Hand-over after the visit to the fleet operator

The customer hires out reception robots to clinics, hotels and offices. He owns the machines, runs them and pays for every repair. He wants 100 a year of a wheeled reception robot with a cat-eared screen head. His house character is a white cat with lime accents, paws and a bow tie.

**Use**
- It greets visitors, talks to them and leads them along. Seated visitors must reach the front touch picture: its centre stays between 0.85 and 1.1 m above the floor.
- The head turns at least 50° each way and looks up at least 15°. People will grab and twist it; that must not break anything.
- He stocks both displays: a 9.7 inch touch unit for the face (glass 227 x 173 mm) and a 15.6 inch touch unit, upright, for those who follow (216 x 366 x 16 mm).
- Eight hours on one charge, at 0.4 m/s or more, indoors, over door sills of 10 mm, forwards and backwards.
- It charges overnight (12 hours) on his present docks: two plates 66 mm apart between centres, tops 31 mm above the floor, 2 A.

**Space**
- At most 600 mm wide and 35 kg, for two people to lift.
- It turns on the spot in a 0.9 m aisle.

**Safety**
- Visitors push it backwards with 50 N per hand at 0.6 m height. It must not tip, even with its wheels blocked.
- It stops at stairs, and when it touches somebody.
- Staff can stop all driving with one blow while the screens stay on.

**Money**
- Works cost about 5,000 euros each, with no more than 30,000 euros of tooling in all.
- One technician with hand tools changes a tyre on site.

Processes and suppliers are open.

---

**A push at 0.6 m against a 0.9 m aisle**

Two demands pull against each other. Two hands at 50 N, 604 mm up, try to tip the robot backwards with 100 N x 0.604 m = 60.4 N m. Resisting that takes a long foot or a lot of weight. The aisle limits the foot and the 35 kg limit rules out ballast, so I start with the wheels.

Two driven wheels let the robot turn on the spot. If I put them near the front, 145 mm ahead of the middle, the rear corner swings on a radius of about 535 mm, so the aisle would have to be 1.07 m. With the driven wheels in the middle and a castor at each corner, the radius is √(184² + 280²) + 72 = 407 mm, a circle of 815 mm. I take that.

The rear castors then go well back inside that circle, with their swivel axes 272 mm behind the axle. With the fork turned inwards the wheel touches the floor at 252 mm. I put the centre of gravity about 32 mm behind the axle. The pieces add up to about 30 kg, and the data sheet says the same. That gives 293 N x 0.220 m = 64.5 N m against 60.4. That is no margin, and at 26 kg it would be only 56 N m, so the foot must grow longer and then be tried on a real robot. Rear castors at 145 mm, matching the front ones, would leave 27 N m.

Six wheels on a rigid plate do not work on a sill. With the front castors 10 mm up, the axle rises 10 x 292/419 = 7 mm and the tyres hang in the air. So each drive hangs in a swing arm of 3 mm steel that lets its tyre rise 12 mm and droop 8. The spring gives 0.97 N/mm x 39 mm = 38 N. Through the lever of 160/100 that is 61 N, and with the drive's own weight about 88 N on each tyre. The pivot is only 42 mm up, so that reversing takes little load off the tyre.

The tyre is 150 mm across. On the sill it carries about 113 N at a lever of 37 mm, which asks 4.2 N m. A 60 W brushless gearmotor with a 50:1 gearbox gives 7 N m at 60 rpm, or 0.47 m/s. The two motors lie back to back, with the tyres' outer faces 410 mm apart.

All this stands on a laser-cut plate of 4 mm S235. Its weakest section is beside the window under the battery, where 146 mm is left. With the whole robot on the rear castors, 293 N x 188 mm / 389 mm³ = 142 MPa, against a yield of 235.

**From the hands to the floor**

Two slotted aluminium uprights, 20 x 40 mm, rise from the plate to the neck. Each handle is screwed through the shell to blocks that are tied to crossbars on the uprights, so the frame takes the push. Each upright's foot sees 29 N m, which puts about 870 N on the worse of its two M5 end screws. That is 61 MPa on its 14.2 mm², against a yield of 640 in class 8.8, and about 6 on its 12 mm of thread in the aluminium, which shears at about 150. Both hold.

The handles are hollow PA12 with 2.5 mm walls, printed from powder. Even the full lever to one root, taken on the slim bar of 17 x 24 mm, gives only 50 N x 180 mm / 1,060 mm³ = 8.5 MPa, and PA12 stands about 45.

**A head that people will twist**

The head weighs about 2.7 kg, and its centre lies some 62 mm out from the tilt axis at worst: 1.64 N m standing still, and an estimated 1.84 in motion. A plain gearmotor would have to hold that all day or need a brake. A one-start worm with a lead angle of 3.6° holds it with the power off. The small gearmotor's 0.15 N m x 40 x about one third gives 2 N m. Against 1.84 that is under a tenth in hand on two estimates, so it stays open: the head's moment and the worm's losses must be measured, and if the motor falls short it needs a higher gear ratio, which makes it slower.

A self-locking worm cannot yield to a visitor, so the worm wheel sits in a slip clutch set to 4.5 N m. Its teeth then never carry more than 4.5/0.020 = 225 N.

The pan drive is a 21-tooth brass pinion on a 63-tooth acetal gear. A finger pressing 10 N at the picture's edge asks 1.0 N m; the drive is rated at 1.2. This gear slips too, on a cork ring, pressed by a disc spring: 135 N x (0.4 x 36 + 0.2 x 24 mm) = 2.6 N m. The hard stop sits on the driven side of the clutch, so a knock there bypasses the gears.

Two 25 x 42 x 9 bearings carry the neck, 36.8 mm apart. A 50 N shove at the crown loads each with about 0.5 kN. The pan shaft has a 16 mm bore, and the head's cables, a bundle of about 7 mm, run up through it with slack for the turn.

**A skin without moulds**

The tooling limit settles the shell. Injection moulds for two body halves some 800 mm tall would use it up several times over. I form the large covers from ABS over simple tools, about 3 mm thick, then rout and paint them. Forming needs draft, so the body splits into front and rear, and its skin leans in from the seam by 2.5°.

Ears, bow tie, neck collar and sensor seats are resin prints, and hidden blocks are printed ABS. At 100 a year they need no tools. Brackets are laser-cut and bent, and the bearing parts are turned or milled. I buy motors, castors, battery, bearings, computer, cameras, sensors and the worm wheel.

**What stops it**

The stop button could face backwards, but a blow at 0.93 m tips the robot forwards over its front castors from about 293 N x 0.159 m / 0.93 m = 50 N. So it is struck downwards, on top of the rear display's housing, 212 mm behind the axle and inside the castors. It drops the motor supply only; computer and screens stay on.

Four infrared sensors watch for stairs, the front pair looking 113 mm ahead of the castors. Stopping from 0.47 m/s in that distance takes about 1 m/s², or 30 N at the tyres.

A sprung strip at the front switches after 1.5 mm and has 6.5 mm left. That stops the robot from 0.15 m/s (1.7 m/s²), so it must creep whenever its ultrasonic sensors see something near. From full speed it would need 17 m/s², which no tyre gives. Neither these sums nor the one for stairs count the delay before the robot brakes: 10 ms takes 1.5 mm of the strip's 6.5, and 100 ms takes 47 of the 113 mm. It must be measured, and the creeping speed set by it.

**Building and mending**

The plate gets its castors, drives, bumper and battery cradle first, then uprights, deck and boards. The neck is built on the bench and screwed on whole. Front body, face, rear body and rear display follow, and the service hatch closes last. Most units have their own plugs or terminals, so the operator can swap them one by one; the speakers and the charge socket are soldered.

The tyre is bonded to its hub, so the technician swaps the whole wheel. He raises the robot, takes out the end screw, slides the wheel 25 mm off its shaft and drops it through a 72 x 156 mm slot in the plate. The motor stays in.

**Against the brief**

- Picture centre: met, 972 mm with the head level and 955 to 1,000 over the tilt.
- Head movement: the range is met, 60° each way and 20° up; the tilt motor's strength is still to be measured. Surviving rough hands: to be tested.
- Displays: met. The face glass has 0.5 mm of room a side, and the rear unit hangs upright behind its bezel.
- Width: met, about 543 mm over the rings of the speaker grilles. Turning circle: met, 815 mm; the longer foot with its touch edge must be tried in the aisle.
- Mass: met, about 30 kg by adding up the pieces.
- Speed: met, 0.47 m/s.
- Eight hours: to be tested. A 15 Ah pack would last 8.2 h new, but only 24 V x 12 Ah / 44 W = 6.5 h when aged to four fifths. So I take 20 Ah: 28 cells of 5 Ah, in staggered rows of six and five, fill 140 x 100 x 75 mm. Aged, that still gives 24 V x 16 Ah / 44 W = 8.7 h if the 44 W, still to be measured, is right.
- Sills: forwards to be tested, for the castors ask a friction of about 0.28 of the tyres, and the tyres' own climb asks 0.58 without a run-up. Backwards it takes more than 0.6, so a slippery floor will beat it: missed there, and to be tested on a dry one. Larger tyres and rear castors would ask less and could share the new plate that the longer foot needs, so before it is drawn: has the customer sills on such floors?
- Dock: the fit is met, with contacts 66 mm apart that hang to 28 mm and ride up 3 mm onto the plates. The charge is open until the customer names the docks' voltage, for seven cells in series need 29.4 V. At 2 A, 20 Ah takes 10 h with the robot asleep. To be full after 12 h, it may draw 0.33 A meanwhile, or 8 W, so the screens must be off and the computer must sleep.
- Backward push: missed. Only 4 N m is in hand at 30 kg, less what it loses as the sprung tyres let it rock back by nearly 2°, and that is no margin. The rear castors and paws must go 30 mm further back: 293 N x 0.250 m = 73 N m, with a circle of 865 mm. There the paws run into the lower corners of the service hatch, so plate, rear body and hatch have to be drawn anew together. Pulled forwards by the handles with blocked wheels, it tips at 77 N or less. The front castors must go forward too, by at least 60.4 N m / 293 N - 0.159 m = 47 mm for the same 100 N; bumper and charging block go with them, so that the paws clear the dock as now.
- Stairs: to be tested.
- Stop on touch: missed in part. The strip covers 212 mm of the front, the paws and the back feel nothing, and it works only at creeping speed. At a full nod the antenna's ball also leads the strip by 17 mm, so the controller must lift the head to level before it drives. A touch edge must run round the whole foot, sunk into slimmer rear paws, for only 17 mm a side is left in the aisle and it must not rub there; its give and the speed near people have to be worked out together.
- Staff stop: met, for the latching button opens the relay that feeds both wheel drivers, and the screens have their own 12 V supply.
- Tyre change: to be tried with hand tools. One man can't lift 30 kg or hold it up, so a stand with a jack comes with the robots. Its two prongs, 12 mm thick, pass under the plate's screw heads, 18 mm above the floor, and lift the robot by 140 mm, for the wheel that has to come out is 150 mm across. Between the front castors the prongs can span only 270 mm, so a sideways push at the handles tips the raised robot at 293 N x 0.135 m / 0.586 m = 67 N or less. A strap must tie it to the stand before the wheel comes off.
- Works cost and tooling: not costed; before release, quotes for pieces and forming tools, and the hours of assembly, must be added up against the 5,000 and 30,000 euros. Formed shells, prints and laser-cut sheet are the choices that serve them.

**A short foot and numb paws**

The model that follows has neither the longer foot nor the touch edge yet. Both hold up its release, and so does the stand, which is still to be drawn.

design.py (build123d, millimetres) builds the pieces and their assembly, and ends with product, the parts list, where each made piece names the folder of its shop programs. Its other words: bodies: what moves as one, the first standing still; joins: how the copies of a body hold; joints: a tree, each at 0 in the pose drawn; stops: copies that meet at the end of a range; couples: gears, screws, belts and cables; rolls: how it runs on the floor; springs: their two ends; order: each copy with the way it comes from, and how far; show: about six seconds of the product at work; along: threaded on before the wire is fixed; yearly: how many are made in a year; spec: the ratings, loads, sizes and flows of such a product; drives: what moves each axis; harnesses: wires and cables with their ends, holds and runs, cut to length. Part 1 of 5:

FILE: design.py
"""Reception robot with a cat-eared screen head, on two sprung drive wheels and four castors."""
import math
from bisect import bisect
from functools import cache
from itertools import accumulate

from build123d import *


SIDES = (-1, 1)  # left and right as a visitor sees them
FRONT, REAR = -1, 1
CLEAR = {2: 2.4, 3: 3.4, 4: 4.5, 5: 5.5}  # clearance holes, ISO 273 medium
WALL = 3  # formed ABS
THINNING = {FRONT: 0, REAR: 0.2}  # the deeper rear body draws thinner
BOND = 0.15  # glue line
SEAM = 0.2  # half the gap between two shells
DRAFT, DRAFT_REACH = 2.5, 40
LEAD_IN = 0.5
PAINT = 0.05

# Body. Rows: height, half width, front depth, rear depth, fullness, angle of the apron's crease, height of its step
BODY_ROWS = [
    (20, 256, 224, 314, 2.5, 30, 0),
    (75, 265, 232, 326, 2.5, 30, 0),
    (130, 263, 230, 323, 2.5, 29, 0),
    (185, 252, 219, 297, 2.5, 32, 4),
    (240, 233, 194, 247, 2.5, 38, 11),
    (295, 204, 163, 187, 2.5, 49, 13),
    (345, 174, 140, 145, 2.6, 60, 10),
    (385, 148, 131, 125, 2.8, 62, 6),
    (440, 136, 127, 115, 2.9, 58, 4),
    (530, 138, 125, 113, 2.9, 54, 3),
    (620, 143, 121, 113, 2.9, 54, 3),
    (710, 146, 113, 111, 2.9, 54, 2),
    (765, 143, 105, 106, 2.9, 54, 1),
    (795, 134, 96, 98, 2.8, 54, 0),
    (815, 115, 85, 87, 2.6, 52, 0),
    (827, 88, 73, 74, 2.3, 49, 0),
    (833, 66, 63, 63, 2.1, 46, 0),
    (840, 55, 55, 55, 2, 45, 0),
    (852, 52, 52, 52, 2, 45, 0),
]
RING = (0, 8, 16, 23, 29, 34, 38, 40.5, 42, 43.5, 45, 46.5, 48, 49.5, 52, 56, 61, 67, 74, 81, 88, 95)  # the crease lies at 45
CREASE_BAND = 3
HEM, SHOULDER = 38, 838
PAW_X, PAW_R, PAW_DRAFT = 184, 76, 1.5
PAW_Y, PAW_H = {FRONT: 142, REAR: 280}, {FRONT: 106, REAR: 112}  # the rear paws stand further out, against a push on the handles
PAW_BLEND = 6  # where the rear paws meet the skirt
POD_X, POD_Z, POD_LEAN, POD_R, POD_H = 218, 204, 19, 108, 36
GRILLE_R, GRILLE_RING_W, GRILLE_T, GRILLE_PITCH, GRILLE_HOLE = 67, 9, 3, 8, 3.5
MAGNET_GRID, MAGNET_D, MAGNET_T, MAGNET_SEAT, MAGNET_BOSS = (32, 88), 6, 3, 6.4, 9
MAGNET_HOLE = {FRONT: 10, REAR: 12}  # the front body locates the grille, the rear body clears it
SPEAKER_OFF, SPEAKER_HOLE = 38, 44
POD_LAP, POD_LAP_Z, POD_BOLTS, POD_PEGS = (48, 108), 23.5, [(-14, -20), (-14, 20)], [(8, -24), (8, 24)]
PEG_D, PEG_L, PEG_SUNK, PEG_SEAT, PEG_HOLE = 3, 8, 0.5, 3.1, 3.3  # steel dowels place the bonded blocks in the front body
NOTCH_W, NOTCH_Z = 234, 73
SHIELD = [(0, 808), (52, 805), (88, 793), (108, 768), (115, 722), (110, 655), (98, 590), (82, 530), (64, 478), (44, 446), (22, 429), (0, 424)]
TRIM_W, TRIM_LAP, TRIM_T, TRIM_SUNK = 9, 8, 2, WALL + SEAM
SLOT_W, SLOT_Z0, SLOT_Z1 = 40, 532, 789
INSERT_PINHOLE_Z, INSERT_RING_Z, INSERT_OVAL_Z = 664, 589, 548
BOW_Z, BOW_Y, KNOT_D, BOW_RING_D, BOW_DISC_D, BOW_PITCH = 692, -122, 48, 41, 35, 11
BOW_ROWS = [(14, -14, 17, 7), (22, -18, 28, 9), (30, -21, 37, 10), (38, -23, 41, 10), (44, -23, 33, 10), (50, -23, 17, 9), (56, -22, 1, 7), (60, -18, -8, 3)]  # x, below, above, half thickness
PORT_D, PORT_HOLE, SLEEVE_SEAT, SONAR_D, SONAR_SUNK, SONAR_L = 20, 22, 18.6, 16, 5, 14
PORTS = [(0, 367), (-134, 373), (134, 373), (-107, 121), (107, 121)]  # x, z
REAR_PORTS = [(0, 367), (-140, 150), (140, 150)]
PINHOLES = [(0, 410, 4), (0, 389, 2), *((s * x, z, d) for s in SIDES for x, z, d in ((125, 413, 4), (116, 165, 4), (111, 144, 2)))]
HATCH_W, HATCH_Z0, HATCH_Z1, HATCH_LAP = 210, 105, 320, 16
WEDGE = (-9, 0, 0)  # the rear body leans so, paws down, while its openings are routed
PANEL_W, PANEL_H, PANEL_Z = 76, 30, 412  # window for switch and charge socket

# Handles. Rows: outer edge x, z; inner edge x, z; front and back y
HANDLE_ROWS = [
    (98, 792, 98, 723, -70, -8), (135, 790, 135, 723, -61, -8), (165, 784, 160, 722, -53, -9), (197, 772, 186, 722, -47, -12),
    (221, 744, 206, 714, -44, -16), (235, 694, 218, 686, -47, -22), (241, 650, 224, 647, -52, -28), (245, 605, 228, 603, -58, -34),
    (246, 560, 229, 560, -63, -39), (245, 522, 228, 524, -68, -43), (237, 490, 222, 499, -73, -46), (213, 467, 206, 481, -81, -49),
    (165, 456, 163, 469, -92, -52), (125, 452, 125, 465, -100, -53), (88, 451, 88, 464, -104, -54),
]
HANDLE_EDGE = 4
HANDLE_WALL = 2.5
SHOULDER_PORT, SCOOP, SCOOP_OFF = (152, 759), (15, 12), 5

# Housing of the rear display: its outline from the bottom up
PACK = [(0, 431), (91, 432), (142, 437), (160, 457), (165, 516), (166, 618), (164, 720), (159, 821), (150, 890), (131, 912), (80, 917), (0, 918)]
PACK_Y, PACK_DEPTH, PACK_EDGE = 185, 57, 8  # 25 mm from the head in every pose, the finger gap of ISO 13854
STOP_Y, STOP_Z, STOP_HOLE, STOP_BLOCK, STOP_DEPTH = 212, 912, 33, (30, 40), 48  # the stop button is struck downward, between the castors
PACK_SCREWS = [(s * x, z) for s in SIDES for x, z in ((147, 584), (142, 797))]
SPINE_W, SPINE_FLANGE, SPINE_SHELF, SPINE_Z0, SPINE_SCREWS = 148, 20, 44, 558, [(-54, 892), (54, 892)]
SPINE_WINDOWS = [(96, 582, 700), (96, 730, 850)]  # width, from, to

# Head, drawn looking straight ahead. Rows: y, half width, half height, fullness
HEAD_TURN = -18
HEAD_Z, FACE_Y, FACE_T = 982, -95, 16
HEAD_BACK = 88
RIM_ROWS = [(-115, 163, 118, 3), (10, 169, 124, 3)]
SKULL_ROWS = [(-8, 169, 124, 3), (18, 166, 121, 3), (45, 151, 111, 2.9), (68, 126, 91, 2.7), (82, 96, 66, 2.6), (HEAD_BACK, 72, 46, 2.5)]
EAR_ROWS = [(1040, 84, 154, 24), (1062, 60, 157, 26), (1084, 42, 156, 25), (1100, 44, 154, 23), (1111, 62, 151, 20), (1122, 87, 146, 16), (1133, 105, 141, 11), (1140, 114, 135, 7), (1144, 122, 128, 2)]  # z, inner x, outer x, half thickness
EAR_Y, EAR_PEG_X = -66, 75
STALK_ROWS = [(-27, 1088, 16, 23), (-43, 1120, 34, 18), (-70, 1150, 44, 14), (-101, 1182, 43, 13)]  # y, z, forward lean, radius
ROD_D, ROD_BORE, ROD_FREE, ROD_NECK, ROD_SEAT = 14, 6, 50, 9, 14
FERRULE = (11, 45)  # the groove that sets off the rod's end ring: diameter, height
BALL_D, BALL_OFF, BALL_WALL = 56, 101, 2
NECK_R, NECK_BALL_R, TILT_Z = 49, 70, 900
COLLAR_RISE = 24  # degrees
COLLAR_HOLE, COLLAR_HOLE_D = (-33, 22), 8  # the end of a slot for the tilt motor's leads
COLLAR_WALL, COLLAR_LIP, COLLAR_LUG = 2.4, (3, 1.2), 5

NECK_HOLE = (62, 68, 74)  # half width, reach forward and back
POCKET_W, POCKET_Z0, POCKET_Z1, POCKET_DEPTH, POCKET_R = 218, 890, 1054, 10, 2.5  # for a 9.7 inch 4:3 panel
FACE_REBATES = [(228, 887, 1067, 1.5), (228, 887, 1061, 3)]  # width, from, to, depth
FACE_SEATS = [(0, 1082, 25, 5, 13), (-38, 1085, 14, 8, 6), (-127, 916, 22, 6, 0), (127, 916, 22, 6, 0)]  # x, z, diameter, depth, hole
FACE_SLOTS = [(19, 100, 1081, 1086), (37, 100, 1073, 1078), (22, 88, 879, 884)]  # x from, to; z from, to
FACE_WINDOWS = [(-108, -92, 895, 928), (100, 108, 896, 918), (-108, -101, 1025, 1046), (101, 108, 1031, 1044)]
SCREEN, SCREEN_Z = (210, 160, 5), (POCKET_Z0 + POCKET_Z1) / 2  # the face display
GLASS_T, GLASS_PLAY, TAPE_T = 1.1, 0.5, 1  # its touch glass lies on foam tape in the deeper rebate, 0.9 behind the face
LVDS_SOCKET = (16, 6, 6)  # Hirose DF13, 2 x 10 pins
VENT_D, VENT_PITCH, VENT_AT = 8, 14, (44, 1019)
CHIN_VENT_D, CHIN_VENT_PITCH, CHIN_VENT_AT, CHIN_VENT_COUNT = 4.5, 7.5, (75, -17), 5
TONGUE_X, TONGUE_GLUED, TONGUE_FREE, TONGUE_PLAY, TONGUE_T = 72, 10, 6, 0.9, 3.5

# Chassis and drives
PLATE_T, STEEL_T, SHEET_T, LIGHT_T = 4, 3, 2, 1.5
TAP_DRILL = {2: 1.6, 3: 2.5, 4: 3.3, 5: 4.2}
UNDERSIDE, INSERT_HOLE_L = 21, 9.5
FLOOR = UNDERSIDE + PLATE_T
CHASSIS_FRONT, CHASSIS_REAR, CHASSIS_W, WING_L, WING_W, CHASSIS_NOSE = -175, 198, 256, 190, 502, (20, -198)
WHEEL_SLOT = (160, 232, 156)  # from x, to x, length: a wheel slides 25 out, off its shaft, and drops through
WHEEL_D, WHEEL_W, TRACK, RIM_D, RIM_T, HUB_WEB = 150, 40, 370, 126, 3.5, 6
AXLE_Z = WHEEL_D / 2
MOTOR_X, MOTOR_SQUARE, MOTOR_CIRCLE, MOTOR_PILOT, MOTOR_L = 138, 80, 94, 34, 98  # 80 mm frame gearmotor
AXLE_D, AXLE_SHOULDER, AXLE_L, KEY_W, KEY_L = 12, 8, 32, 4, 18  # key to DIN 6885
PIVOT_Y, PIVOT_Z, PIVOT_D, BUSH_D, BUSH_FLANGE, BUSH_L = -100, 42, 10, 14, 1.8, 5  # a low pivot, so that backing takes little load off the tyre
ARM_X, ARM_TOP, ARM_UP, ARM_DOWN = 36, 122, 7, 4.5  # its travel in degrees: the tyre rises 12 mm onto a 10 mm sill, and droops 8 while two castors stand on it
PIVOT_MID, PIVOT_SPAN = (ARM_X + MOTOR_X) / 2, MOTOR_X - ARM_X
SPRING_X, SPRING_Y, SPRING_D, SPRING_WIRE, SPRING_COILS, SPRING_FITTED, SPRING_FREE = 102, 60, 20, 1.6, 11, 50, 89  # 88 N on each tyre, enough to back the rear castors up that sill only where the tyres find a friction of more than 0.6
GUIDE_D, BUFFER_D, BUFFER_T, BUFFER_SPAN, SPRING_POST_L = 9, 15, 4, 41, 77
CASTOR_X, CASTOR_PLATE, CASTOR_HOLES = 180, 48, 36
CASTOR_Y, CASTOR_D, CASTOR_H, CASTOR_TRAIL = {FRONT: -145, REAR: 272}, {FRONT: 50, REAR: 65}, {FRONT: 68, REAR: 83}, {FRONT: 18, REAR: 20}
CASTOR_RISER, CASTOR_TURN = {FRONT: -51, REAR: -61}, {FRONT: 0, REAR: 60}  # the brackets point out and back by this angle
CASTOR_HEEL, CASTOR_FOOT = -35, [(-19, -15), (-19, 15), (-27, 0)]  # from the riser
BATTERY, BATTERY_Y, STRAP_SPAN = (140, 100, 75), 142, 166
STRIP_W, STRIP_T, STRIP_Z0, STRIP_NOSE_Z, STRIP_Z1, STRIP_Y = 212, 18, 59, 65, 72, -240  # it leads skirt and charging block by more than its stroke
STEM_W, STEM_END, STEM_PLAY, BUMP_TRAVEL, BUMP_STOP_Y = 24, -48, 0.3, 8, -134  # the stem is so long that a push on an end of the strip does not lock it in its guide
BUMP_GUIDE_W, BUMP_GUIDE_Y0, BUMP_GUIDE_Y1, BUMP_GUIDE_TOP, BUMP_FEET = 36, -171, STEM_END + 16, 81, [(-12, -165), (12, -165), (0, -97)]
BUMP_WALL, BUMP_ROOF_Y, BUMP_FOOT_L, BUMP_BRACE = 4, -115, 14, 28  # the guide's roof is thick as far as this, for switch and stop screw
BUMP_SPRING_D, BUMP_WIRE, BUMP_COILS, BUMP_FITTED, BUMP_FREE, BUMP_SPRING_Y = 8, 0.8, 10, 23, 29, STEM_END - 12
BUMP_SWITCH_Y, BUMP_SWITCH_SPAN, BUMP_SWITCH_REACH = -164, 19, 14
DOCK_W, DOCK_Z0, DOCK_Z1, DOCK_Y0, DOCK_Y1, DOCK_SCREWS = 102, 34, 58, -226, -199, [(-12, -186), (12, -186)]
CONTACTS, CONTACT_T, CONTACT_W, CONTACT_Z, DOCK_FLOOR = [(-33, -218), (33, -218)], 0.4, 14, DOCK_Z0 + 2.5, DOCK_Z0 + 6.5
EARTH, TOOTHED_WASHER = (-42, -168), (4.3, 8, 0.5)  # the frame's earth screw stands clear of the deck; its hole is masked from the powder
# Each stair sensor looks under its paw's hem at the floor 110 mm from the castor's axis: 113 ahead of the wheel and 55 outside it
CLIFF_R, CLIFF_LEAN, CLIFF_Z, CLIFF_TURN, CLIFF_SPAN = {FRONT: 46, REAR: 59}, {FRONT: 50, REAR: 43}, 54, 30, 26
HOLDER_W, HOLDER_T, HOLDER_SCREWS = 36, 5, (0, 13)

# Frame
PROFILE, SLOT_LIP, SLOT_DEPTH = 20, 1.8, 6.5  # 20 series, slot 6
UPRIGHT_X, UPRIGHT_Y, NECK_PLATE_Z, NECK_PLATE_T = 60, 65, 740, 4
FRAME_FRONT, FRAME_BACK = UPRIGHT_Y - PROFILE, UPRIGHT_Y + PROFILE
CROSSBAR_Z, CROSSBAR_L, CROSSBAR_SCREW_X = (458, 698), 248, 114
DECK_Z, DECK_W, DECK_Y0, DECK_POSTS, DECK_SCREW_Z = 150, 310, -160, [(-60, -150), (60, -150)], 166
TRAY_Z0, TRAY_Z1, TRAY_W, TRAY_GROMMET, TIE_Z = 490, 652, 140, (28, 634), 668
STANDOFF_H, BOARD_T, MOUNT_H = 8, 1.6, 4.5
POWER_BOARD, POWER_AT = (140, 96), (-73, -92)
MOTION_BOARD, MOTION_AT = (120, 80), (75, -92)
NECK_BOARD, NECK_BOARD_Z = (90, 64), 584
AUDIO_BOARD, AUDIO_BOARD_Z = (64, 44), 520
MIC_BOARD_D, MIC_SCREWS = 42, [(-15, 0), (15, 0)]
DRIVER, DRIVER_AT, DRIVER_HOLES = (76, 60, 20), (112, 0), (68, 44)
DRIVER_SOCKETS, DISPLAY_SOCKETS = {"supply": -21, "control": -2, "motor": 18}, {"supply": (-30, -80), "video": (30, -80)}
RANGER, RANGER_Z, RANGER_SOCKETS = (96, 64, 18), 300, {"sonars": (0, -4), "shoulders": (0, 20), "link": (32, -20)}
LEAD_X, GROMMET_HOLE = 52, 22
PANEL_Y = 107
POST_Z, MOUNT_W, CABLE_HOLE_Z, CABLE_HOLE = (570, 715), 156, 634, 34
DISPLAY, DISPLAY_Z, DISPLAY_HOLES = (216, 366, 16), 648, (232, 300)  # 15.6 inch, upright
CAMERA, CAMERA_Y, CAMERA_Z, CAMERA_SPAN = (30, 38, 90), -78, (INSERT_RING_Z + INSERT_OVAL_Z) / 2, 60

# Neck
PAN_RANGE, PAN_OVERRUN, TILT_DOWN, TILT_UP = 60, 5, 10, 20
PAN_BEARING, TILT_BEARING, WORM_BEARING = (25, 42, 9), (8, 22, 7), (10, 19, 5)  # 6905, F608, 6800
HOUSING_H, HOUSING_D, HOUSING_SPIGOT, HOUSING_FLANGE, HOUSING_CIRCLE, RETAINER_CIRCLE = 48, 56, 50, 72, 65, 49
PAN_MODULE, PAN_TEETH, PINION_TEETH, GEAR_Z, GEAR_W, PINION_HUB, BACKLASH = 1.5, 63, 21, 724, 8, (16, 7), 0.12
PAN_CENTRES = PAN_MODULE * (PAN_TEETH + PINION_TEETH) / 2
SHAFT_BORE, SHAFT_Z0, STOP_R, RELIEF = 16, 702, 41, 0.2
# Slip clutch: a disc spring presses the gear on its lining with 135 N, so that a hand turns the head at 2.5 N m without forcing the gearbox
SLEEVE_D, SLEEVE_END_D, SLEEVE_SCREW_Z, CLUTCH_D, LINING, PRESSURE_D, DISC, CLUTCH_NUT = 35, 33, 707.5, 94, (56, 88, 1), 62, (35.5, 51.5, 0.85, 0.6), (52, 8)
PAN_ENCODER_T = 8
YOKE_Z0, YOKE_SLOT_Z, YOKE_Z1, YOKE_W, YOKE_D, CHEEK_T, SOCKET_L = 828, 848, 926, 52, 30, 8, 16
WORM_MODULE, WHEEL_TEETH, WORM_PITCH_D, WORM_L, WORM_WHEEL_W, WORM_BACKLASH = 1, 40, 16, 26, 10, 0.04
WORM_Y = (WORM_MODULE * WHEEL_TEETH + WORM_PITCH_D) / 2
WORM_LEAD = math.pi * WORM_MODULE
# Tilt clutch: a disc spring clamps the worm wheel between two greased steel faces with about 1,800 N. Its nut is set for 4.5 N m, so that teeth and worm bearings never see more than 225 N
TILT_SLEEVE_D, TILT_SLEEVE_END, TILT_FLATS, TILT_CLUTCH_D, TILT_CLUTCH_T, TILT_DISC, TILT_NUT = 12, -15, 10.6, 34, 3, (12.2, 25, 1.8, 1.5), (22, 4)
CASE_Z0, CASE_D, CASE_BACK, CASE_SEAT_Z, CASE_WINDOW, CASE_SCREW_X, WORM_SET_Z = 861, 26, 2, 877, (24, 884, 918), 17, 867
END_PLAY, SPOT_FACE = 0.2, 2
SERVO_D, SERVO_SHAFT, SERVO_HOLES, TILT_MOTOR_L = 25, (4, 12.5), 17, 53  # 25 mm gearmotor
PAN_MOTOR_D, PAN_MOTOR_SHAFT, PAN_MOTOR_CIRCLE, PAN_MOTOR_PILOT, PAN_MOTOR_L = 32, (6, 20), 26, 16, 70  # 32 mm planetary gearmotor
BRACKET_X, HUB_CIRCLE, HUB_PIN_X, WHEEL_PIN_X, CROSS_PIN_D = 48, 25, 39, 13, 3
TILT_STOP, STOP_PIN_D, STOP_PIN_SEAT = (-8, 920), 6, 5.98  # an m6 dowel, pressed into the hole of an undersize reamer
COMPUTER, COMPUTER_Z, SOCKET_H = (90, 62), 1025, 7.5
COMPUTER_SOCKETS = {"supply": (-27, -24), "link": (-9, -24), "depth": (9, -24), "display": (27, -24), "camera": (-20, 24), "microphones": (0, 24), "panel": (20, 24)}
PILLARS, FACE_SCREWS = [(s * 58, z) for z in (1000, 964) for s in SIDES], [(s * 126, z) for z in (942, 1048) for s in SIDES]
FACE_FRAME_W, FACE_FRAME_Z0, FACE_FRAME_Z1, FACE_FLANGE = 266, 930, 1064, 14
WEB_Z0, WEB_Z1, WEB_SCREWS = 938, 1059, [(s * 28, z) for z in (947, 1047) for s in SIDES]


# ---------------------------------------------------------------- drawing aids
UP = (Align.CENTER, Align.CENTER, Align.MIN)
DOWN = (Align.CENTER, Align.CENTER, Align.MAX)
CUT, KEEP = Mode.SUBTRACT, Mode.INTERSECT
X, Y, Z = Vector(1, 0, 0), Vector(0, 1, 0), Vector(0, 0, 1)


def sin(a):
    return math.sin(math.radians(a))


def cos(a):
    return math.cos(math.radians(a))


def grid(a, b, at=(0, 0)):
    return [(at[0] + i * a / 2, at[1] + j * b / 2) for i in SIDES for j in SIDES]


def circle_of(d, count, first=0):
    return [(d / 2 * cos(first + 360 * k / count), d / 2 * sin(first + 360 * k / count)) for k in range(count)]


def block(x0, x1, y0, y1, z0, z1):
    return Solid.make_box(abs(x1 - x0), abs(y1 - y0), abs(z1 - z0), Plane((min(x0, x1), min(y0, y1), min(z0, z1))))


def rod(d, at, way, length):
    return Solid.make_cylinder(d / 2, length, Plane(at, z_dir=way))


def facing(at, way):
    return Plane(at, z_dir=way).location


def front_plane(y):
    """Sketch plane with x across and z up; it faces forward."""
    return Plane.XZ.offset(-y)


def rounded(corners):
    """A face from corners (x, y) or (x, y, radius)."""
    points, ends = [Vector(*c[:2]) for c in corners], []
    for k, (c, p) in enumerate(zip(corners, points)):
        a, b = (points[k - 1] - p).normalized(), (points[(k + 1) % len(points)] - p).normalized()
        r, half = c[2] if len(c) > 2 else 0, a.get_angle(b) / 2
        leg = r * cos(half) / sin(half)
        ends.append((p + a * leg, p + (a + b).normalized() * (r / sin(half) - r) if r else None, p + b * leg))
    edges = [Edge.make_three_point_arc(*e) for e in ends if e[1] is not None]
    edges += [Edge.make_line(e[2], f[0]) for e, f in zip(ends, ends[1:] + ends[:1]) if (e[2] - f[0]).length > 1e-6]
    face = Face(Wire(edges))
    return face if face.normal_at().Z > 0 else -face


def both_sides(half):
    return half + [(-c[0], *c[1:]) for c in half[::-1]]


def folded(line, t, inner=1):
    """The edge-on section of a sheet bent along its middle line, with an inner radius of so many thicknesses."""
    points, faces = [Vector(*c) for c in line], {1: [], -1: []}
    for k, p in enumerate(points):
        a, b = ((points[i + 1] - points[i]).normalized() for i in (max(k - 1, 0), min(k, len(points) - 2)))
        turn, mitre = a.cross(b).Z, Z.cross(a + b) / (1 + a.dot(b))
        for side, corners in faces.items():
            q = p + mitre * (side * t / 2)
            corners.append((q.X, q.Y, 0 if abs(turn) < 1e-6 else inner * t if turn * side > 0 else (inner + 1) * t))
    return rounded(faces[1] + faces[-1][::-1])


def bore(d, places, depth, above=0):
    """Holes into the part being built, against the z of each place."""
    add([at * rod(d, (0, 0, above), -Z, depth + above) for at in places], mode=CUT)


def lead_in(d, places, width=LEAD_IN):
    """A chamfer at the mouths of holes."""
    r = d / 2 + width
    add([at * turned([(0, -r), (r + 1, 1), (0, 1)]) for at in places], mode=CUT)


def tapped(m, places, depth):
    """Blind threads, with the tap drill's run-out."""
    bore(m, places, depth)
    bore(TAP_DRILL[m], places, depth + 0.6 * m)


def on_z(points, z, way=1):
    return [facing((x, y, z), Z * way) for x, y in points]


def on_y(points, y, way=1):
    return [facing((x, y, z), Y * way) for x, z in points]


def on_x(points, x, way=1):
    return [facing((x, y, z), X * way) for y, z in points]


def z_of(at):
    return Plane(at).z_dir


def sunk(places, depth):
    return [at * Pos(0, 0, -depth) for at in places]


def flipped(places, depth):
    return [at * Pos(0, 0, -depth) * Rot(180, 0, 0) for at in places]


def sided(places, side):
    """Places of the right side, on the side named."""
    across = lambda v: Vector(side * v.X, v.Y, v.Z)
    return [facing(across(at.position), across(z_of(at))) for at in places]


def pairs(places):
    return sided(places, -1) + sided(places, 1)


def twice(points):
    return [(s * x, y) for s in SIDES for x, y in points]


def left_of(right):
    with BuildPart() as p:
        add(right)
        mirror(about=Plane.YZ, mode=Mode.REPLACE)
    return p.part


def gear_face(module, teeth, backlash):
    """Involute teeth of 20 degrees, the first one on +x."""
    pitch = module * teeth / 2
    base, tip, root = pitch * cos(20), pitch + module, pitch - 1.25 * module
    involute = lambda r: math.degrees(math.tan(a := math.acos(min(base / r, 1))) - a)
    half = lambda r: 90 / teeth - math.degrees(backlash / 2 / pitch) + involute(pitch) - involute(r)
    at = lambda r, a: Vector(r * cos(a), r * sin(a))
    edges, low = [], max(base, root)
    for a in (360 * k / teeth for k in range(teeth)):
        for s in SIDES:
            edges.append(Edge.make_three_point_arc(*(at(r, a + s * half(r)) for r in (low, (low + tip) / 2, tip))))
            if low > root:
                edges.append(Edge.make_line(at(root, a + s * half(low)), at(low, a + s * half(low))))
        edges.append(Edge.make_line(at(tip, a - half(tip)), at(tip, a + half(tip))))
        edges.append(Edge.make_line(at(root, a + half(low)), at(root, a + 360 / teeth - half(low))))
    return Face(Wire(edges))


def turned(profile):
    """A solid of revolution about z from (radius, height) corners."""
    return Solid.revolve(Face(Wire.make_polygon([(r, 0, z) for r, z in profile])), 360, Axis.Z)


def chamfered_bore(d, top, bottom):
    """The inner side of a turned profile, with a lead-in at each end."""
    return [(d / 2 + LEAD_IN, top), (d / 2, top - LEAD_IN), (d / 2, bottom + LEAD_IN), (d / 2 + LEAD_IN, bottom)]


def prism(wire, y0, y1):
    return Solid.extrude(Face(wire).moved(Pos(0, y0, 0)), (0, y1 - y0, 0))


def symmetric(half, grow=0):
    """A closed curve in the front plane from its right half, grown all round."""
    curve = Edge.make_spline([Vector(x, 0, z) for x, z in half + [(-x, z) for x, z in half[-2:0:-1]]], periodic=True)
    out = grow if half[0][1] > half[-1][1] else -grow
    stretches = [[k / 72 for k in range(first, first + 7)] for first in range(0, 72, 6)]
    return Wire([Edge.make_spline([curve @ t + (curve % t).cross(Y) * out for t in ts], [curve % ts[0], curve % ts[-1]]) for ts in stretches])


def window(w, z0, z1, r, x=0):
    """A rounded rectangle in the front plane."""
    with BuildSketch(Plane.XZ, mode=Mode.PRIVATE) as s:
        with Locations((x, (z0 + z1) / 2)):
            if 2 * r < w:
                RectangleRounded(w, z1 - z0, r)
            else:
                SlotOverall(z1 - z0, w, rotation=90)
    return s.sketch.face().outer_wire()


def faired(rows, sizes):
    """A draughtsman's spline through rows: the row at any distance along it, and the distances of the given rows."""
    h = [math.dist(a[:sizes], b[:sizes]) for a, b in zip(rows, rows[1:])]
    run, bend = [0, *accumulate(h)], [[0] * len(rows[0]) for _ in rows]
    for _ in range(40):
        for k in range(1, len(rows) - 1):
            bend[k] = [(6 * ((c - b) / h[k] - (b - a) / h[k - 1]) - h[k - 1] * p - h[k] * q) / (2 * (h[k - 1] + h[k]))
                       for a, b, c, p, q in zip(*rows[k - 1:k + 2], bend[k - 1], bend[k + 1])]

    def row(s):
        k = min(max(bisect(run, s) - 1, 0), len(h) - 1)
        t = (s - run[k]) / h[k]
        return [a + (b - a) * t - h[k] ** 2 * t * (1 - t) * (p * (2 - t) + q * (1 + t)) / 6 for a, b, p, q in zip(rows[k], rows[k + 1], bend[k], bend[k + 1])]
    return row, run


def stations(run, step, least=2):
    counts = [max(round((b - a) / step), least) for a, b in zip(run, run[1:])]
    return [a + (b - a) * k / n for a, b, n in zip(run, run[1:], counts) for k in range(n)] + [run[-1]]


def oval(a, b, n, angle):
    """A point of an oval with half axes a and b; n is 2 for an ellipse and more for a fuller one."""
    r = (abs(sin(angle)) ** n + abs(cos(angle)) ** n) ** (-1 / n)
    return a * r * sin(angle), b * r * cos(angle)


# ---------------------------------------------------------------- the sculpted forms that the covers are cut from
body_row, BODY_RUN = faired(BODY_ROWS, 3)


def body_point(half, s, t):
    z, a, front, rear, n, crease, step = body_row(s)
    if half == REAR:
        return Vector(*oval(a, rear, n, t), z)
    x, y = oval(a, front, n, t + (crease - 45) * sin(2 * t))
    u = min(max((45 + CREASE_BAND - abs(t)) / (2 * CREASE_BAND), 0), 1)
    apron = 1 + step * u * u * (3 - 2 * u) * (1 - (t / 70) ** 2) / math.hypot(x, y)
    return Vector(x * apron, -y * apron, z)


def under_skin(half, s, t, depth):
    """The point that lies so deep under the skin, which leans in from the seam by the forming draft."""
    p = body_point(half, s, t)
    out = (body_point(half, s + 0.5, t) - body_point(half, s - 0.5, t)).cross(body_point(half, s, t + 0.8) - body_point(half, s, t - 0.8)).normalized() * half
    return p - out * (depth + sin(DRAFT) * DRAFT_REACH * (1 - math.exp(-half * p.Y / DRAFT_REACH)))


@cache
def trunk(half, depth=0, z0=0, z1=900):
    """Front or rear half of torso and skirt, so deep under the skin. It runs a little past the seam."""
    ring = RING if half == FRONT else [95 * k / 12 for k in range(13)]
    turns = [-t for t in ring[:0:-1]] + list(ring)
    levels = [s for s in stations(BODY_RUN, 24) if z0 <= body_row(s)[0] <= z1]
    wires = []
    for s in levels:
        points = [under_skin(half, s, t, depth) for t in turns]
        if s in (levels[0], levels[-1]):
            points = [Vector(p.X, p.Y, points[0].Z) for p in points]
        wires.append(Wire([Edge.make_spline(points, parameters=[t + 95 for t in turns]), Edge.make_line(points[-1], points[0])]))
    return Solid.make_loft(wires)


def on_skin(half, at, way, depth=0):
    """Where a line from inside meets the skin; z points out."""
    point, out = max(body(half).find_intersection_points(Axis(at, way)), key=lambda hit: hit[0].dot(Vector(way)))
    return facing(point - out * depth, out)


@cache
def spot(x, z, half=FRONT):
    return on_skin(half, (x, 0, z), (0, half, 0))


def paw(side, half, depth):
    """The bulge over a castor."""
    reach = PAW_Y[half]
    r = PAW_R - depth - (reach - PAW_Y[FRONT]) * sin(PAW_DRAFT)
    nose = Edge.make_three_point_arc(*((r * sin(a), 0, reach + r * cos(a)) for a in (0, 44, 90 - PAW_DRAFT)))
    flank = Wire.make_polygon([nose @ 1, (r + reach * sin(PAW_DRAFT), 0, -3), (0, 0, -3), nose @ 0], close=False)  # runs back into the skirt without an undercut
    round_paw = Solid.revolve(Face(Wire([nose, *flank.edges()])), 360, Axis.Z).rotate(Axis.Z, 90 * half).rotate(Axis.X, -90 * half)
    return round_paw.transform_geometry(Matrix([[1, 0, 0, side * PAW_X], [0, 1, 0, 0], [0, 0, (PAW_H[half] - depth) / (PAW_R - depth), HEM - 4]]))


def pod_place(side):
    return Plane((side * POD_X, 0, POD_Z), x_dir=(0, side, 0), z_dir=(side * cos(POD_LEAN), 0, sin(POD_LEAN))).location


def pod_point(r, depth=0):
    """Radius and height of the speaker pod's dome, so deep under its skin."""
    a = math.degrees(math.asin(r / POD_R))
    out = Vector(POD_H * sin(a), POD_R * cos(a)).normalized()
    return r - out.X * depth, POD_H * cos(a) - out.Y * depth


@cache
def pod(depth=0):
    dome = Edge.make_spline([(r, 0, z) for r, z in (pod_point(POD_R * sin(a), depth) for a in range(0, 81, 8))])
    back = Wire.make_polygon([dome @ 1, dome @ 1 + (dome % 1) * 34, (0, 0, -45), dome @ 0], close=False)
    return Solid.revolve(Face(Wire([dome, *back.edges()])), 360, Axis.Z)


@cache
def body(half, depth=0):
    """A half of the body with its paws and speaker pods."""
    pods = [pod_place(s) * Rot(0, 0, 90 + 90 * s * half) * pod(depth) for s in SIDES]
    return trunk(half, depth).fuse(*pods, *(paw(s, half, depth) for s in SIDES)).solid()


@cache
def blended_rear(depth):
    """The rear half with its paws blended into the skirt."""
    form = (body(REAR, depth) & block(-300, 300, -2, 400, HEM - 12, SHOULDER + 10)).solid()
    return form.fillet(PAW_BLEND + depth, [e for e in form.edges() if max((e @ 0).Y, (e @ 1).Y) > PAW_Y[REAR] and HEM + 1 < (e @ 0.5).Z < HEM + PAW_H[REAR]])


def head_form(rows, depth, flat):
    """A loft of ovals along y, so deep under its skin; the row numbered flat is closed by a wall."""
    row, run = faired(rows, 3)

    def point(s, t):
        y, a, b, n = row(s)
        x, z = oval(a, b, n, t)
        return Vector(x, y, HEAD_Z + z)
    levels, wires = stations(run, 14), []
    for s in levels:
        points = [point(s, t) - (point(s, t + 1) - point(s, t - 1)).cross(point(s + 0.2, t) - point(s - 0.2, t)).normalized() * depth for t in range(180, 540, 9)]
        if s in (levels[0], levels[-1]):
            y = row(s)[0] + (depth if s == levels[flat] else 0) * (1 if flat == 0 else -1)
            points = [Vector(p.X, y, p.Z) for p in points]
        ways = [point(s, t + 1) - point(s, t - 1) for t in range(180, 541, 90)]
        wires.append(Wire([Edge.make_spline((points * 2)[10 * k:10 * k + 11], [w * 4.5 for w in ways[k:k + 2]], parameters=list(range(11)), scale=False) for k in range(4)]))
    return Solid.make_loft(wires)


@cache
def rim_form(depth=0):
    return head_form(RIM_ROWS, depth, 0)


@cache
def skull_form(depth=0):
    return head_form(SKULL_ROWS, depth, -1)


@cache
def handle_form(depth=0):
    wires = []
    row, run = faired(HANDLE_ROWS, 4)
    for x0, z0, x1, z1, front, back in map(row, stations(run, 40)):
        outer, inner = Vector(x0, (front + back) / 2, z0), Vector(x1, (front + back) / 2, z1)
        with BuildSketch(Plane((outer + inner) / 2, x_dir=Y, z_dir=Y.cross(outer - inner)), mode=Mode.PRIVATE) as s:
            RectangleRounded(back - front - 2 * depth, (outer - inner).length - 2 * depth, HANDLE_EDGE - depth)
        wires.append(s.sketch.face().outer_wire())
    return Solid.make_loft(wires)


@cache
def pack_form(depth=0):
    """The tub of the rear display: a rounded edge, then drafted walls."""
    r = PACK_EDGE - depth
    steps = [(PACK_EDGE - r * cos(a), r * sin(a) - PACK_EDGE - 1) for a in (0, 22, 44, 66, 88)] + [(PACK_DEPTH + 8 + depth, 2 + depth * (sin(3) - 1))]
    return Solid.make_loft([symmetric(PACK, grow).moved(Pos(0, PACK_Y + y, 0)) for y, grow in steps], ruled=True)


def stalk_plane(row):
    y, z, lean, _ = row
    return Plane((0, y, z), x_dir=X, z_dir=(0, -sin(lean), cos(lean)))


# ---------------------------------------------------------------- where things meet
HEAD = Rot(0, 0, HEAD_TURN)
ANTENNA = stalk_plane(STALK_ROWS[-1]).location
BALL = ANTENNA * Pos(0, 0, BALL_OFF)
BOW = front_plane(BOW_Y).location * Pos(0, BOW_Z)
CHEST = (395, 826)
DECK_TOP, PLATE_TOP, FACE_BACK = DECK_Z + SHEET_T, NECK_PLATE_Z + NECK_PLATE_T, FACE_Y + FACE_T
BAR_FRONT, SPINE_Y, BEZEL_Y = FRAME_FRONT - PROFILE, PACK_Y + WALL + PAINT, PACK_Y + PACK_DEPTH
HOUSING_TOP, WEB_Y, BRACKET_TOP = NECK_PLATE_Z + HOUSING_H, FACE_BACK + SHEET_T, {half: h + PLATE_T for half, h in CASTOR_H.items()}

PORT_PLACES, REAR_PORT_PLACES = [spot(x, z) for x, z in PORTS], [spot(x, z, REAR) for x, z in REAR_PORTS]
SHOULDER_PLACE = facing((SHOULDER_PORT[0], -56, SHOULDER_PORT[1]), -Y)
SHOULDER_WIRE = on_skin(FRONT, (0, -21, SHOULDER_PORT[1]), X)
UPPER_ROOT = [on_skin(FRONT, (0, -38, z), X) for z in (737, 774)]
LOWER_ROOT = [on_skin(FRONT, (0, y, CROSSBAR_Z[0]), X) for y in (-63, -82)]
ROOT_GRIP = 12
SEAM_SCREWS = [on_skin(REAR, (0, 13, z), X) for z in (49, 478, 740)]
HATCH_SEAT = THINNING[REAR] - BOND
FOOT_SCREWS = [(WING_W / 2 - 9, y) for y in (-30, 10)]
FOOT_PEGS = sunk([facing(on_skin(FRONT, (0, y, 54), X).position, X) for y in (-12, -36)], PEG_SUNK)
HATCH_HOLES = (HATCH_W - 50, HATCH_Z1 - HATCH_Z0 + HATCH_LAP)
HATCH_SCREWS = [spot(x, z, REAR) for x, z in grid(*HATCH_HOLES, (0, (HATCH_Z0 + HATCH_Z1) / 2))]
SPEAKER_Z, SPEAKER_HOLES = 16, grid(42, 42)
SPEAKERS = [pod_place(s) * Rot(0, 0, 90 + 90 * s) for s in SIDES]
SEAT_SCREWS = on_z(POD_BOLTS, pod_point(math.hypot(*POD_BOLTS[0]))[1] - 0.3)
SEAT_PEGS = on_z(POD_PEGS, pod_point(math.hypot(*POD_PEGS[0]))[1] - PEG_SUNK)
POD_SCREWS = [at * screw for at in SPEAKERS for screw in SEAT_SCREWS]

CASTOR_HALVES = (FRONT, REAR) * 2
CASTORS = [Pos(s * CASTOR_X, y) * Rot(0, 0, 90 + s * (CASTOR_TURN[half] - 90)) for s in SIDES for half, y in CASTOR_Y.items()]
RISERS = [at * Pos(CASTOR_RISER[half], 0) for at, half in zip(CASTORS, CASTOR_HALVES)]
CASTOR_FEET = [at * hole for at in RISERS for hole in on_z(CASTOR_FOOT, FLOOR + PLATE_T)]
PIVOT_FEET = grid(64, 22, (PIVOT_MID, PIVOT_Y))
MOTOR_BOLTS = [(y, AXLE_Z + z) for y, z in circle_of(MOTOR_CIRCLE, 4, 45)]
UPRIGHT_ENDS = grid(2 * UPRIGHT_X, PROFILE, (0, UPRIGHT_Y))
CRADLE_SCREWS, STRAP_SCREWS = grid(STRAP_SPAN, 48, (0, BATTERY_Y)), twice([(STRAP_SPAN / 2, BATTERY_Y)])
CLIFF = {half: Plane((CLIFF_R[half], 0, CLIFF_Z), x_dir=-Y, z_dir=(-sin(lean), 0, cos(lean))).location for half, lean in CLIFF_LEAN.items()}
CLIFF_SCREWS = on_z(twice([(CLIFF_SPAN / 2, 0)]), 0, -1)
BUMP_SPRING, BUMP_SWITCH_SCREWS = facing((0, BUMP_SPRING_Y, (STRIP_Z0 + STRIP_Z1) / 2), Y), twice([(BUMP_SWITCH_SPAN / 2, BUMP_SWITCH_Y)])
DRIVER_SCREWS = twice(grid(*DRIVER_HOLES, DRIVER_AT))
TRAY_SCREWS = twice([(UPRIGHT_X, TRAY_Z0 + 12), (UPRIGHT_X, TRAY_Z1 - 12)])
BAR_SCREWS = twice([(UPRIGHT_X, z) for z in CROSSBAR_Z])
BAR_ENDS = twice([(CROSSBAR_SCREW_X, z) for z in CROSSBAR_Z])
POSTS = twice([(UPRIGHT_X, z) for z in POST_Z])
CAMERA_TABS, CAMERA_SCREWS = twice([(40, -62)]), [(0, CAMERA_Z + s * CAMERA_SPAN / 2) for s in SIDES]
SERVO_SCREWS = twice([(SERVO_HOLES / 2, 0)])
PAN_MOTOR_SCREWS = [(PAN_CENTRES + x, y) for x, y in circle_of(PAN_MOTOR_CIRCLE, 4, 45)]
SLEEVE_SCREWS = [facing((0, s * SLEEVE_END_D / 2, SLEEVE_SCREW_Z), Y * s) for s in SIDES]
CASE_BOLTS = twice([((YOKE_W - CHEEK_T) / 2, z) for z in (CASE_Z0 + 5, YOKE_Z1 - 5)])
CASE_ENDS = twice([(CASE_SCREW_X, WORM_Y)])
SENSOR_SCREWS = [(y, TILT_Z - 22) for y in (-8, 8)]
HUB_SCREWS = [(y, TILT_Z + z) for y, z in circle_of(HUB_CIRCLE, 4, 45)]
COLLAR_SCREWS = twice([(20, YOKE_Z0 + 5)])
LENS_SCREWS = twice([(17, FACE_SEATS[0][1])])
GLASS_BACK = FACE_Y + FACE_REBATES[1][3] - TAPE_T
SCREEN_SOCKET = Plane((sum(FACE_WINDOWS[0][:2]) / 2, GLASS_BACK + SCREEN[2], sum(FACE_WINDOWS[0][2:]) / 2), x_dir=Z, z_dir=Y).location


def board_holes(size, at=(0, 0)):
    """At the corners, and midway along a long board."""
    return grid(size[0] - 9, size[1] - 9, at) + grid(0, size[1] - 9, at)[:2] * (size[0] > 100)


DECK_STANDOFFS = board_holes(POWER_BOARD, POWER_AT) + board_holes(MOTION_BOARD, MOTION_AT)
TRAY_STANDOFFS = board_holes(NECK_BOARD, (0, NECK_BOARD_Z)) + board_holes(AUDIO_BOARD, (0, AUDIO_BOARD_Z))

COMPUTER_STANDOFFS = board_holes(COMPUTER, (0, COMPUTER_Z))


# ---------------------------------------------------------------- body covers
def shell(half):
    outside, inside = (blended_rear(depth) if half == REAR else body(half, depth) for depth in (THINNING[half], WALL))
    return (outside & block(-300, 300, half * SEAM, half * 400, HEM, SHOULDER)).solid().cut(inside)


def magnet_places(half):
    return [pod_place(s) * Pos(x, y, POD_H - 3) for s in SIDES for x, y in grid(*MAGNET_GRID) if x * s * half > 0]


def speaker_places():
    return [at * Pos(SPEAKER_OFF, 0, POD_H) for at in SPEAKERS]


def peg_places():
    return [at * peg for at in SPEAKERS for peg in SEAT_PEGS] + pairs(FOOT_PEGS)


def front_openings():
    return [symmetric(SHIELD), window(NOTCH_W, HEM - 8, NOTCH_Z, 5)]


def rear_openings():
    """As seen with the rear body on its wedge."""
    sizes = [(HATCH_W, HATCH_Z0, HATCH_Z1, 20, 0), (PANEL_W, PANEL_Z - PANEL_H / 2, PANEL_Z + PANEL_H / 2, 8, 0),
             (2 * CABLE_HOLE, CABLE_HOLE_Z - CABLE_HOLE / 2, CABLE_HOLE_Z + CABLE_HOLE / 2, 12, 0), *((14, z - 8, z + 8, 7, x) for x, z in POSTS)]
    return [window(w, *(round((Rot(*WEDGE) * spot(x, z, REAR)).position.Z, 1) for z in heights), r, x) for w, *heights, r, x in sizes]


def chest_slot(grow=0):
    return window(SLOT_W + 2 * grow, SLOT_Z0 - grow, SLOT_Z1 + grow, SLOT_W)


def hatch_edge():
    return Wire.make_polygon([(x, 0, z) for x, z in both_sides([(HATCH_W / 2 + HATCH_LAP, z) for z in (HATCH_Z0 - HATCH_LAP, HATCH_Z1 + HATCH_LAP)])])


def hatch_vents():
    return [window(8, HATCH_Z0 + 12, HATCH_Z0 + 62, 8, 16 * k) for k in range(-5, 6)]


def skin_patch(half, outline, top, bottom, span, foot=30):
    """What lies inside an outline, between two depths under the skin. Its deepest corners are flattened at foot, where it lies for trimming."""
    return (trunk(half, top, *span) & prism(outline, half * foot, 400 if half == REAR else -300)).cut(trunk(half, bottom, *span))


def make_front_body():
    with BuildPart() as p:
        add(shell(FRONT))
        add([prism(w, -300, -40) for w in front_openings()], mode=CUT)
        bore(PORT_HOLE, PORT_PLACES, 8, 4)
        add([spot(x, z) * rod(d, (0, 0, 2), -Z, 8) for x, z, d in PINHOLES], mode=CUT)
        bore(CLEAR[5], pairs(UPPER_ROOT + LOWER_ROOT), 6, 2)
        bore(10, pairs([SHOULDER_WIRE]), 6, 2)
        bore(MAGNET_HOLE[FRONT], magnet_places(FRONT), 8, 2)
        bore(PEG_HOLE, peg_places(), 6, 2)
        bore(SPEAKER_HOLE, speaker_places(), 12, 2)
    return p.part


def make_rear_body():
    with BuildPart() as p:
        add(shell(REAR))
        add([Rot(*WEDGE).inverse() * prism(w, 140, 400) for w in rear_openings()], mode=CUT)
        bore(CLEAR[4], pairs(SEAM_SCREWS), 8, 6)
        bore(CLEAR[4], HATCH_SCREWS, 6, 2)
        bore(MAGNET_HOLE[REAR], magnet_places(REAR), 8, 2)
        bore(PORT_HOLE, REAR_PORT_PLACES, 8, 4)
        bore(CLEAR[3], POD_SCREWS, 6, 2)
        lead_in(CLEAR[3], POD_SCREWS, 1.66)  # countersink for ISO 10642 M3
    return p.part


def make_service_hatch():
    with BuildPart() as p:
        add(skin_patch(REAR, hatch_edge(), HATCH_SEAT - WALL, HATCH_SEAT, (40, 400), 131))
        add([prism(w, 40, 400) for w in hatch_vents()], mode=CUT)
        bore(CLEAR[4], HATCH_SCREWS, 2, 6)
    return p.part


def make_hatch_boss():
    with BuildPart() as p:
        Cone(5.5, 7, 8, align=DOWN)
        Hole(2.5)
    return p.part


def make_chest_trim():
    """The lime strip lies behind body and shield, and joins them."""
    with BuildPart() as p:
        add(skin_patch(FRONT, symmetric(SHIELD, TRIM_LAP / 2), TRIM_SUNK, TRIM_SUNK + TRIM_T, CHEST, 75))
        add(prism(symmetric(SHIELD, -TRIM_W - TRIM_LAP), -300, -20), mode=CUT)
    return p.part


def make_chest_shield():
    with BuildPart() as p:
        add(skin_patch(FRONT, symmetric(SHIELD, -TRIM_W), 0, WALL, CHEST, 89))
        add(prism(chest_slot(), -300, -20), mode=CUT)
    return p.part


def make_slot_insert():
    with BuildPart() as p:
        add(skin_patch(FRONT, chest_slot(-1), 0.5, WALL + 1, CHEST))
        add(skin_patch(FRONT, chest_slot(7), WALL + BOND, WALL + 2, CHEST))
        split(bisect_by=Plane.XY.offset(BOW_Z + 21), keep=Keep.BOTTOM)
        with BuildSketch(front_plane(-90)):
            with Locations((0, BOW_Z)):
                Circle(17.1)
            with Locations((0, INSERT_PINHOLE_Z)):
                Circle(2.5)
            with Locations((0, INSERT_RING_Z)):
                Circle(7)
                with PolarLocations(12.5, 6):
                    Circle(2.5)
            with Locations((0, INSERT_OVAL_Z)):
                Ellipse(7.5, 5.5)
        extrude(amount=60, mode=CUT)
    return p.part


def make_bow_tie():
    """Two pleated wings on a hollow knot; z points forward."""
    mid, knot = 11, KNOT_D / 2
    with BuildPart() as wing:
        add(Solid.make_loft([Wire([Edge.make_ellipse((b - a) / 2, t, Plane((x, (a + b) / 2, mid), x_dir=Y, z_dir=X))]) for x, a, b, t in BOW_ROWS]))
        for y0, y1 in ((9, 17), (-2, -3)):
            add(Solid.make_cone(4.5, 2.5, 36, Plane((16, y0, mid + 8.5), z_dir=(32, y1 - y0, 4.5))), mode=CUT)
    with BuildPart() as p:
        Cylinder(knot, 28, align=UP)
        fillet(p.edges().sort_by(Axis.Z)[-1], 3)
        add([wing.part, wing.part.mirror(Plane.YZ)])
        Cylinder(17, 11, align=DOWN)
        bore(BOW_RING_D + 0.2, [Pos(0, 0, 28)], 3)
        Hole(15.5)
    return p.part


def make_bow_ring():
    with BuildPart() as p:
        Cylinder(BOW_RING_D / 2, 4, align=UP)
        Hole(BOW_DISC_D / 2 + 0.1)
        chamfer(p.edges().group_by(Axis.Z)[-1], 0.8)
    return p.part


def make_bow_disc():
    with BuildPart() as p:
        Cylinder(BOW_DISC_D / 2, 5, align=UP)
        fillet(p.edges().sort_by(Axis.Z)[-1], 1.5)
        with GridLocations(1, BOW_PITCH, 1, 3):
            Hole(4.5)
    return p.part


def shoulder_scoop():
    """The port's mouth flares toward the chest."""
    at = SHOULDER_PLACE.position
    ovals = ((PORT_D / 2 + 0.1, PORT_D / 2 - 0.2, at + Y * 4), (*SCOOP, at - Y * 9 - X * SCOOP_OFF))
    return Solid.make_loft([Wire([Edge.make_ellipse(a, b, Plane(middle, x_dir=X, z_dir=-Y))]) for a, b, middle in ovals])


@cache
def make_right_handle():
    with BuildPart() as room:
        add(handle_form(HANDLE_WALL))
        add(trunk(FRONT, -WALL, *CHEST), mode=CUT)
        bore(12, UPPER_ROOT + LOWER_ROOT, 2, 13)
        add(prism(window(2 * SCOOP[0] + 4, SHOULDER_PORT[1] - SCOOP[1] - 2, SHOULDER_PORT[1] + SCOOP[1] + 2, SCOOP[1], SHOULDER_PORT[0] - SCOOP_OFF), -70, SHOULDER_PLACE.position.Y + SONAR_SUNK + SONAR_L + 2), mode=CUT)
    with BuildPart() as p:
        add(handle_form())
        add(trunk(FRONT, -BOND, *CHEST), mode=CUT)
        add(room.part, mode=CUT)
        add(SHOULDER_PLACE * turned([(0, -25), (7, -25), (7, -SONAR_SUNK - SONAR_L), (SLEEVE_SEAT / 2, -SONAR_SUNK - SONAR_L), (SLEEVE_SEAT / 2, 9), (0, 9)]), mode=CUT)
        add(shoulder_scoop(), mode=CUT)
        bore(10, [SHOULDER_WIRE], 2, 10)
        bore(6, UPPER_ROOT + LOWER_ROOT, 2, 10)
        add(rod(5, (LOWER_ROOT[0].position + LOWER_ROOT[1].position) / 2 - X * 2, X, 10), mode=CUT)  # lets the powder out
    return p.part


def make_left_handle():
    return left_of(make_right_handle())


def root_block(plan, z0, z1, roots, seam, bar_z):
    """Bonded inside the front body: it backs a handle's end, and takes the screws of crossbar and rear body."""
    with BuildPart() as p:
        extrude(Pos(0, 0, z0) * rounded(plan), z1 - z0)
        add(trunk(FRONT, WALL + BOND, *CHEST), mode=KEEP)
        add(block(CROSSBAR_SCREW_X - 8, seam.position.X - 8, -12, BAR_FRONT, bar_z - 9, seam.position.Z + 9))
        add(seam * rod(12, (0, 0, -WALL - BOND), -Z, 9))
        bore(5, sunk([seam], WALL), 9)
        bore(CLEAR[5], roots, 14)
        bore(11, sunk(roots, ROOT_GRIP), 40)
        bore(6, on_y([(CROSSBAR_SCREW_X, bar_z)], BAR_FRONT), 12)
    return p.part


@cache
def make_right_shoulder_block():
    with BuildPart() as p:
        add(root_block([(116, -52), (150, -52), (150, -2), (116, -2)], 722, 783, UPPER_ROOT, SEAM_SCREWS[2], CROSSBAR_Z[1]))
        bore(10, [SHOULDER_WIRE], 40)
    return p.part


def make_left_shoulder_block():
    return left_of(make_right_shoulder_block())


@cache
def make_right_waist_block():
    return root_block([(92, -80), (100, -92), (150, -92), (150, -2), (116, -2), (114, -40)], 446, 470, LOWER_ROOT, SEAM_SCREWS[1], CROSSBAR_Z[0])


def make_left_waist_block():
    return left_of(make_right_waist_block())


@cache
def make_right_foot_block():
    with BuildPart() as p:
        add(block(WHEEL_SLOT[1] + 8, 280, -44, -4, HEM + 4, 66))
        add(body(FRONT, WALL + BOND), mode=KEEP)
        add(block(WHEEL_SLOT[1] + 1, WING_W / 2 - 1, -40, 22, FLOOR, 66))
        bore(PEG_SEAT, FOOT_PEGS, PEG_L)
        add(SEAM_SCREWS[0] * rod(12, (0, 0, -WALL - BOND), -Z, 22))
        bore(5, sunk(SEAM_SCREWS[:1], WALL), 9)
        bore(5, on_z(FOOT_SCREWS, FLOOR, -1), INSERT_HOLE_L)
    return p.part


def make_left_foot_block():
    return left_of(make_right_foot_block())


def make_sensor_seat():
    """z points out of the skin."""
    end, spigot, seat = -SONAR_SUNK - SONAR_L, PORT_HOLE / 2 - 0.1, SLEEVE_SEAT / 2
    with BuildPart() as p:
        add(turned([(PORT_D / 2, -0.8), (spigot, -0.8), (spigot, -5), (13, -5), (13, end - 2), (7, end - 2), (7, end), (seat, end), (seat, -4)]))
    return p.part


def dome_band(r0, r1, top, bottom):
    """A ring of the speaker pod's dome between two depths."""
    curves = [Edge.make_spline([(r, 0, z) for r, z in (pod_point(r0 + (r1 - r0) * k / 6, d) for k in range(7))]) for d in (top, bottom)]
    return Solid.revolve(Face(Wire([*curves, *(Edge.make_line(curves[0] @ t, curves[1] @ t) for t in (0, 1))])), 360, Axis.Z)


MAGNET_Z = pod_point(math.hypot(*MAGNET_GRID) / 2, 0)[1] - WALL - 1.2
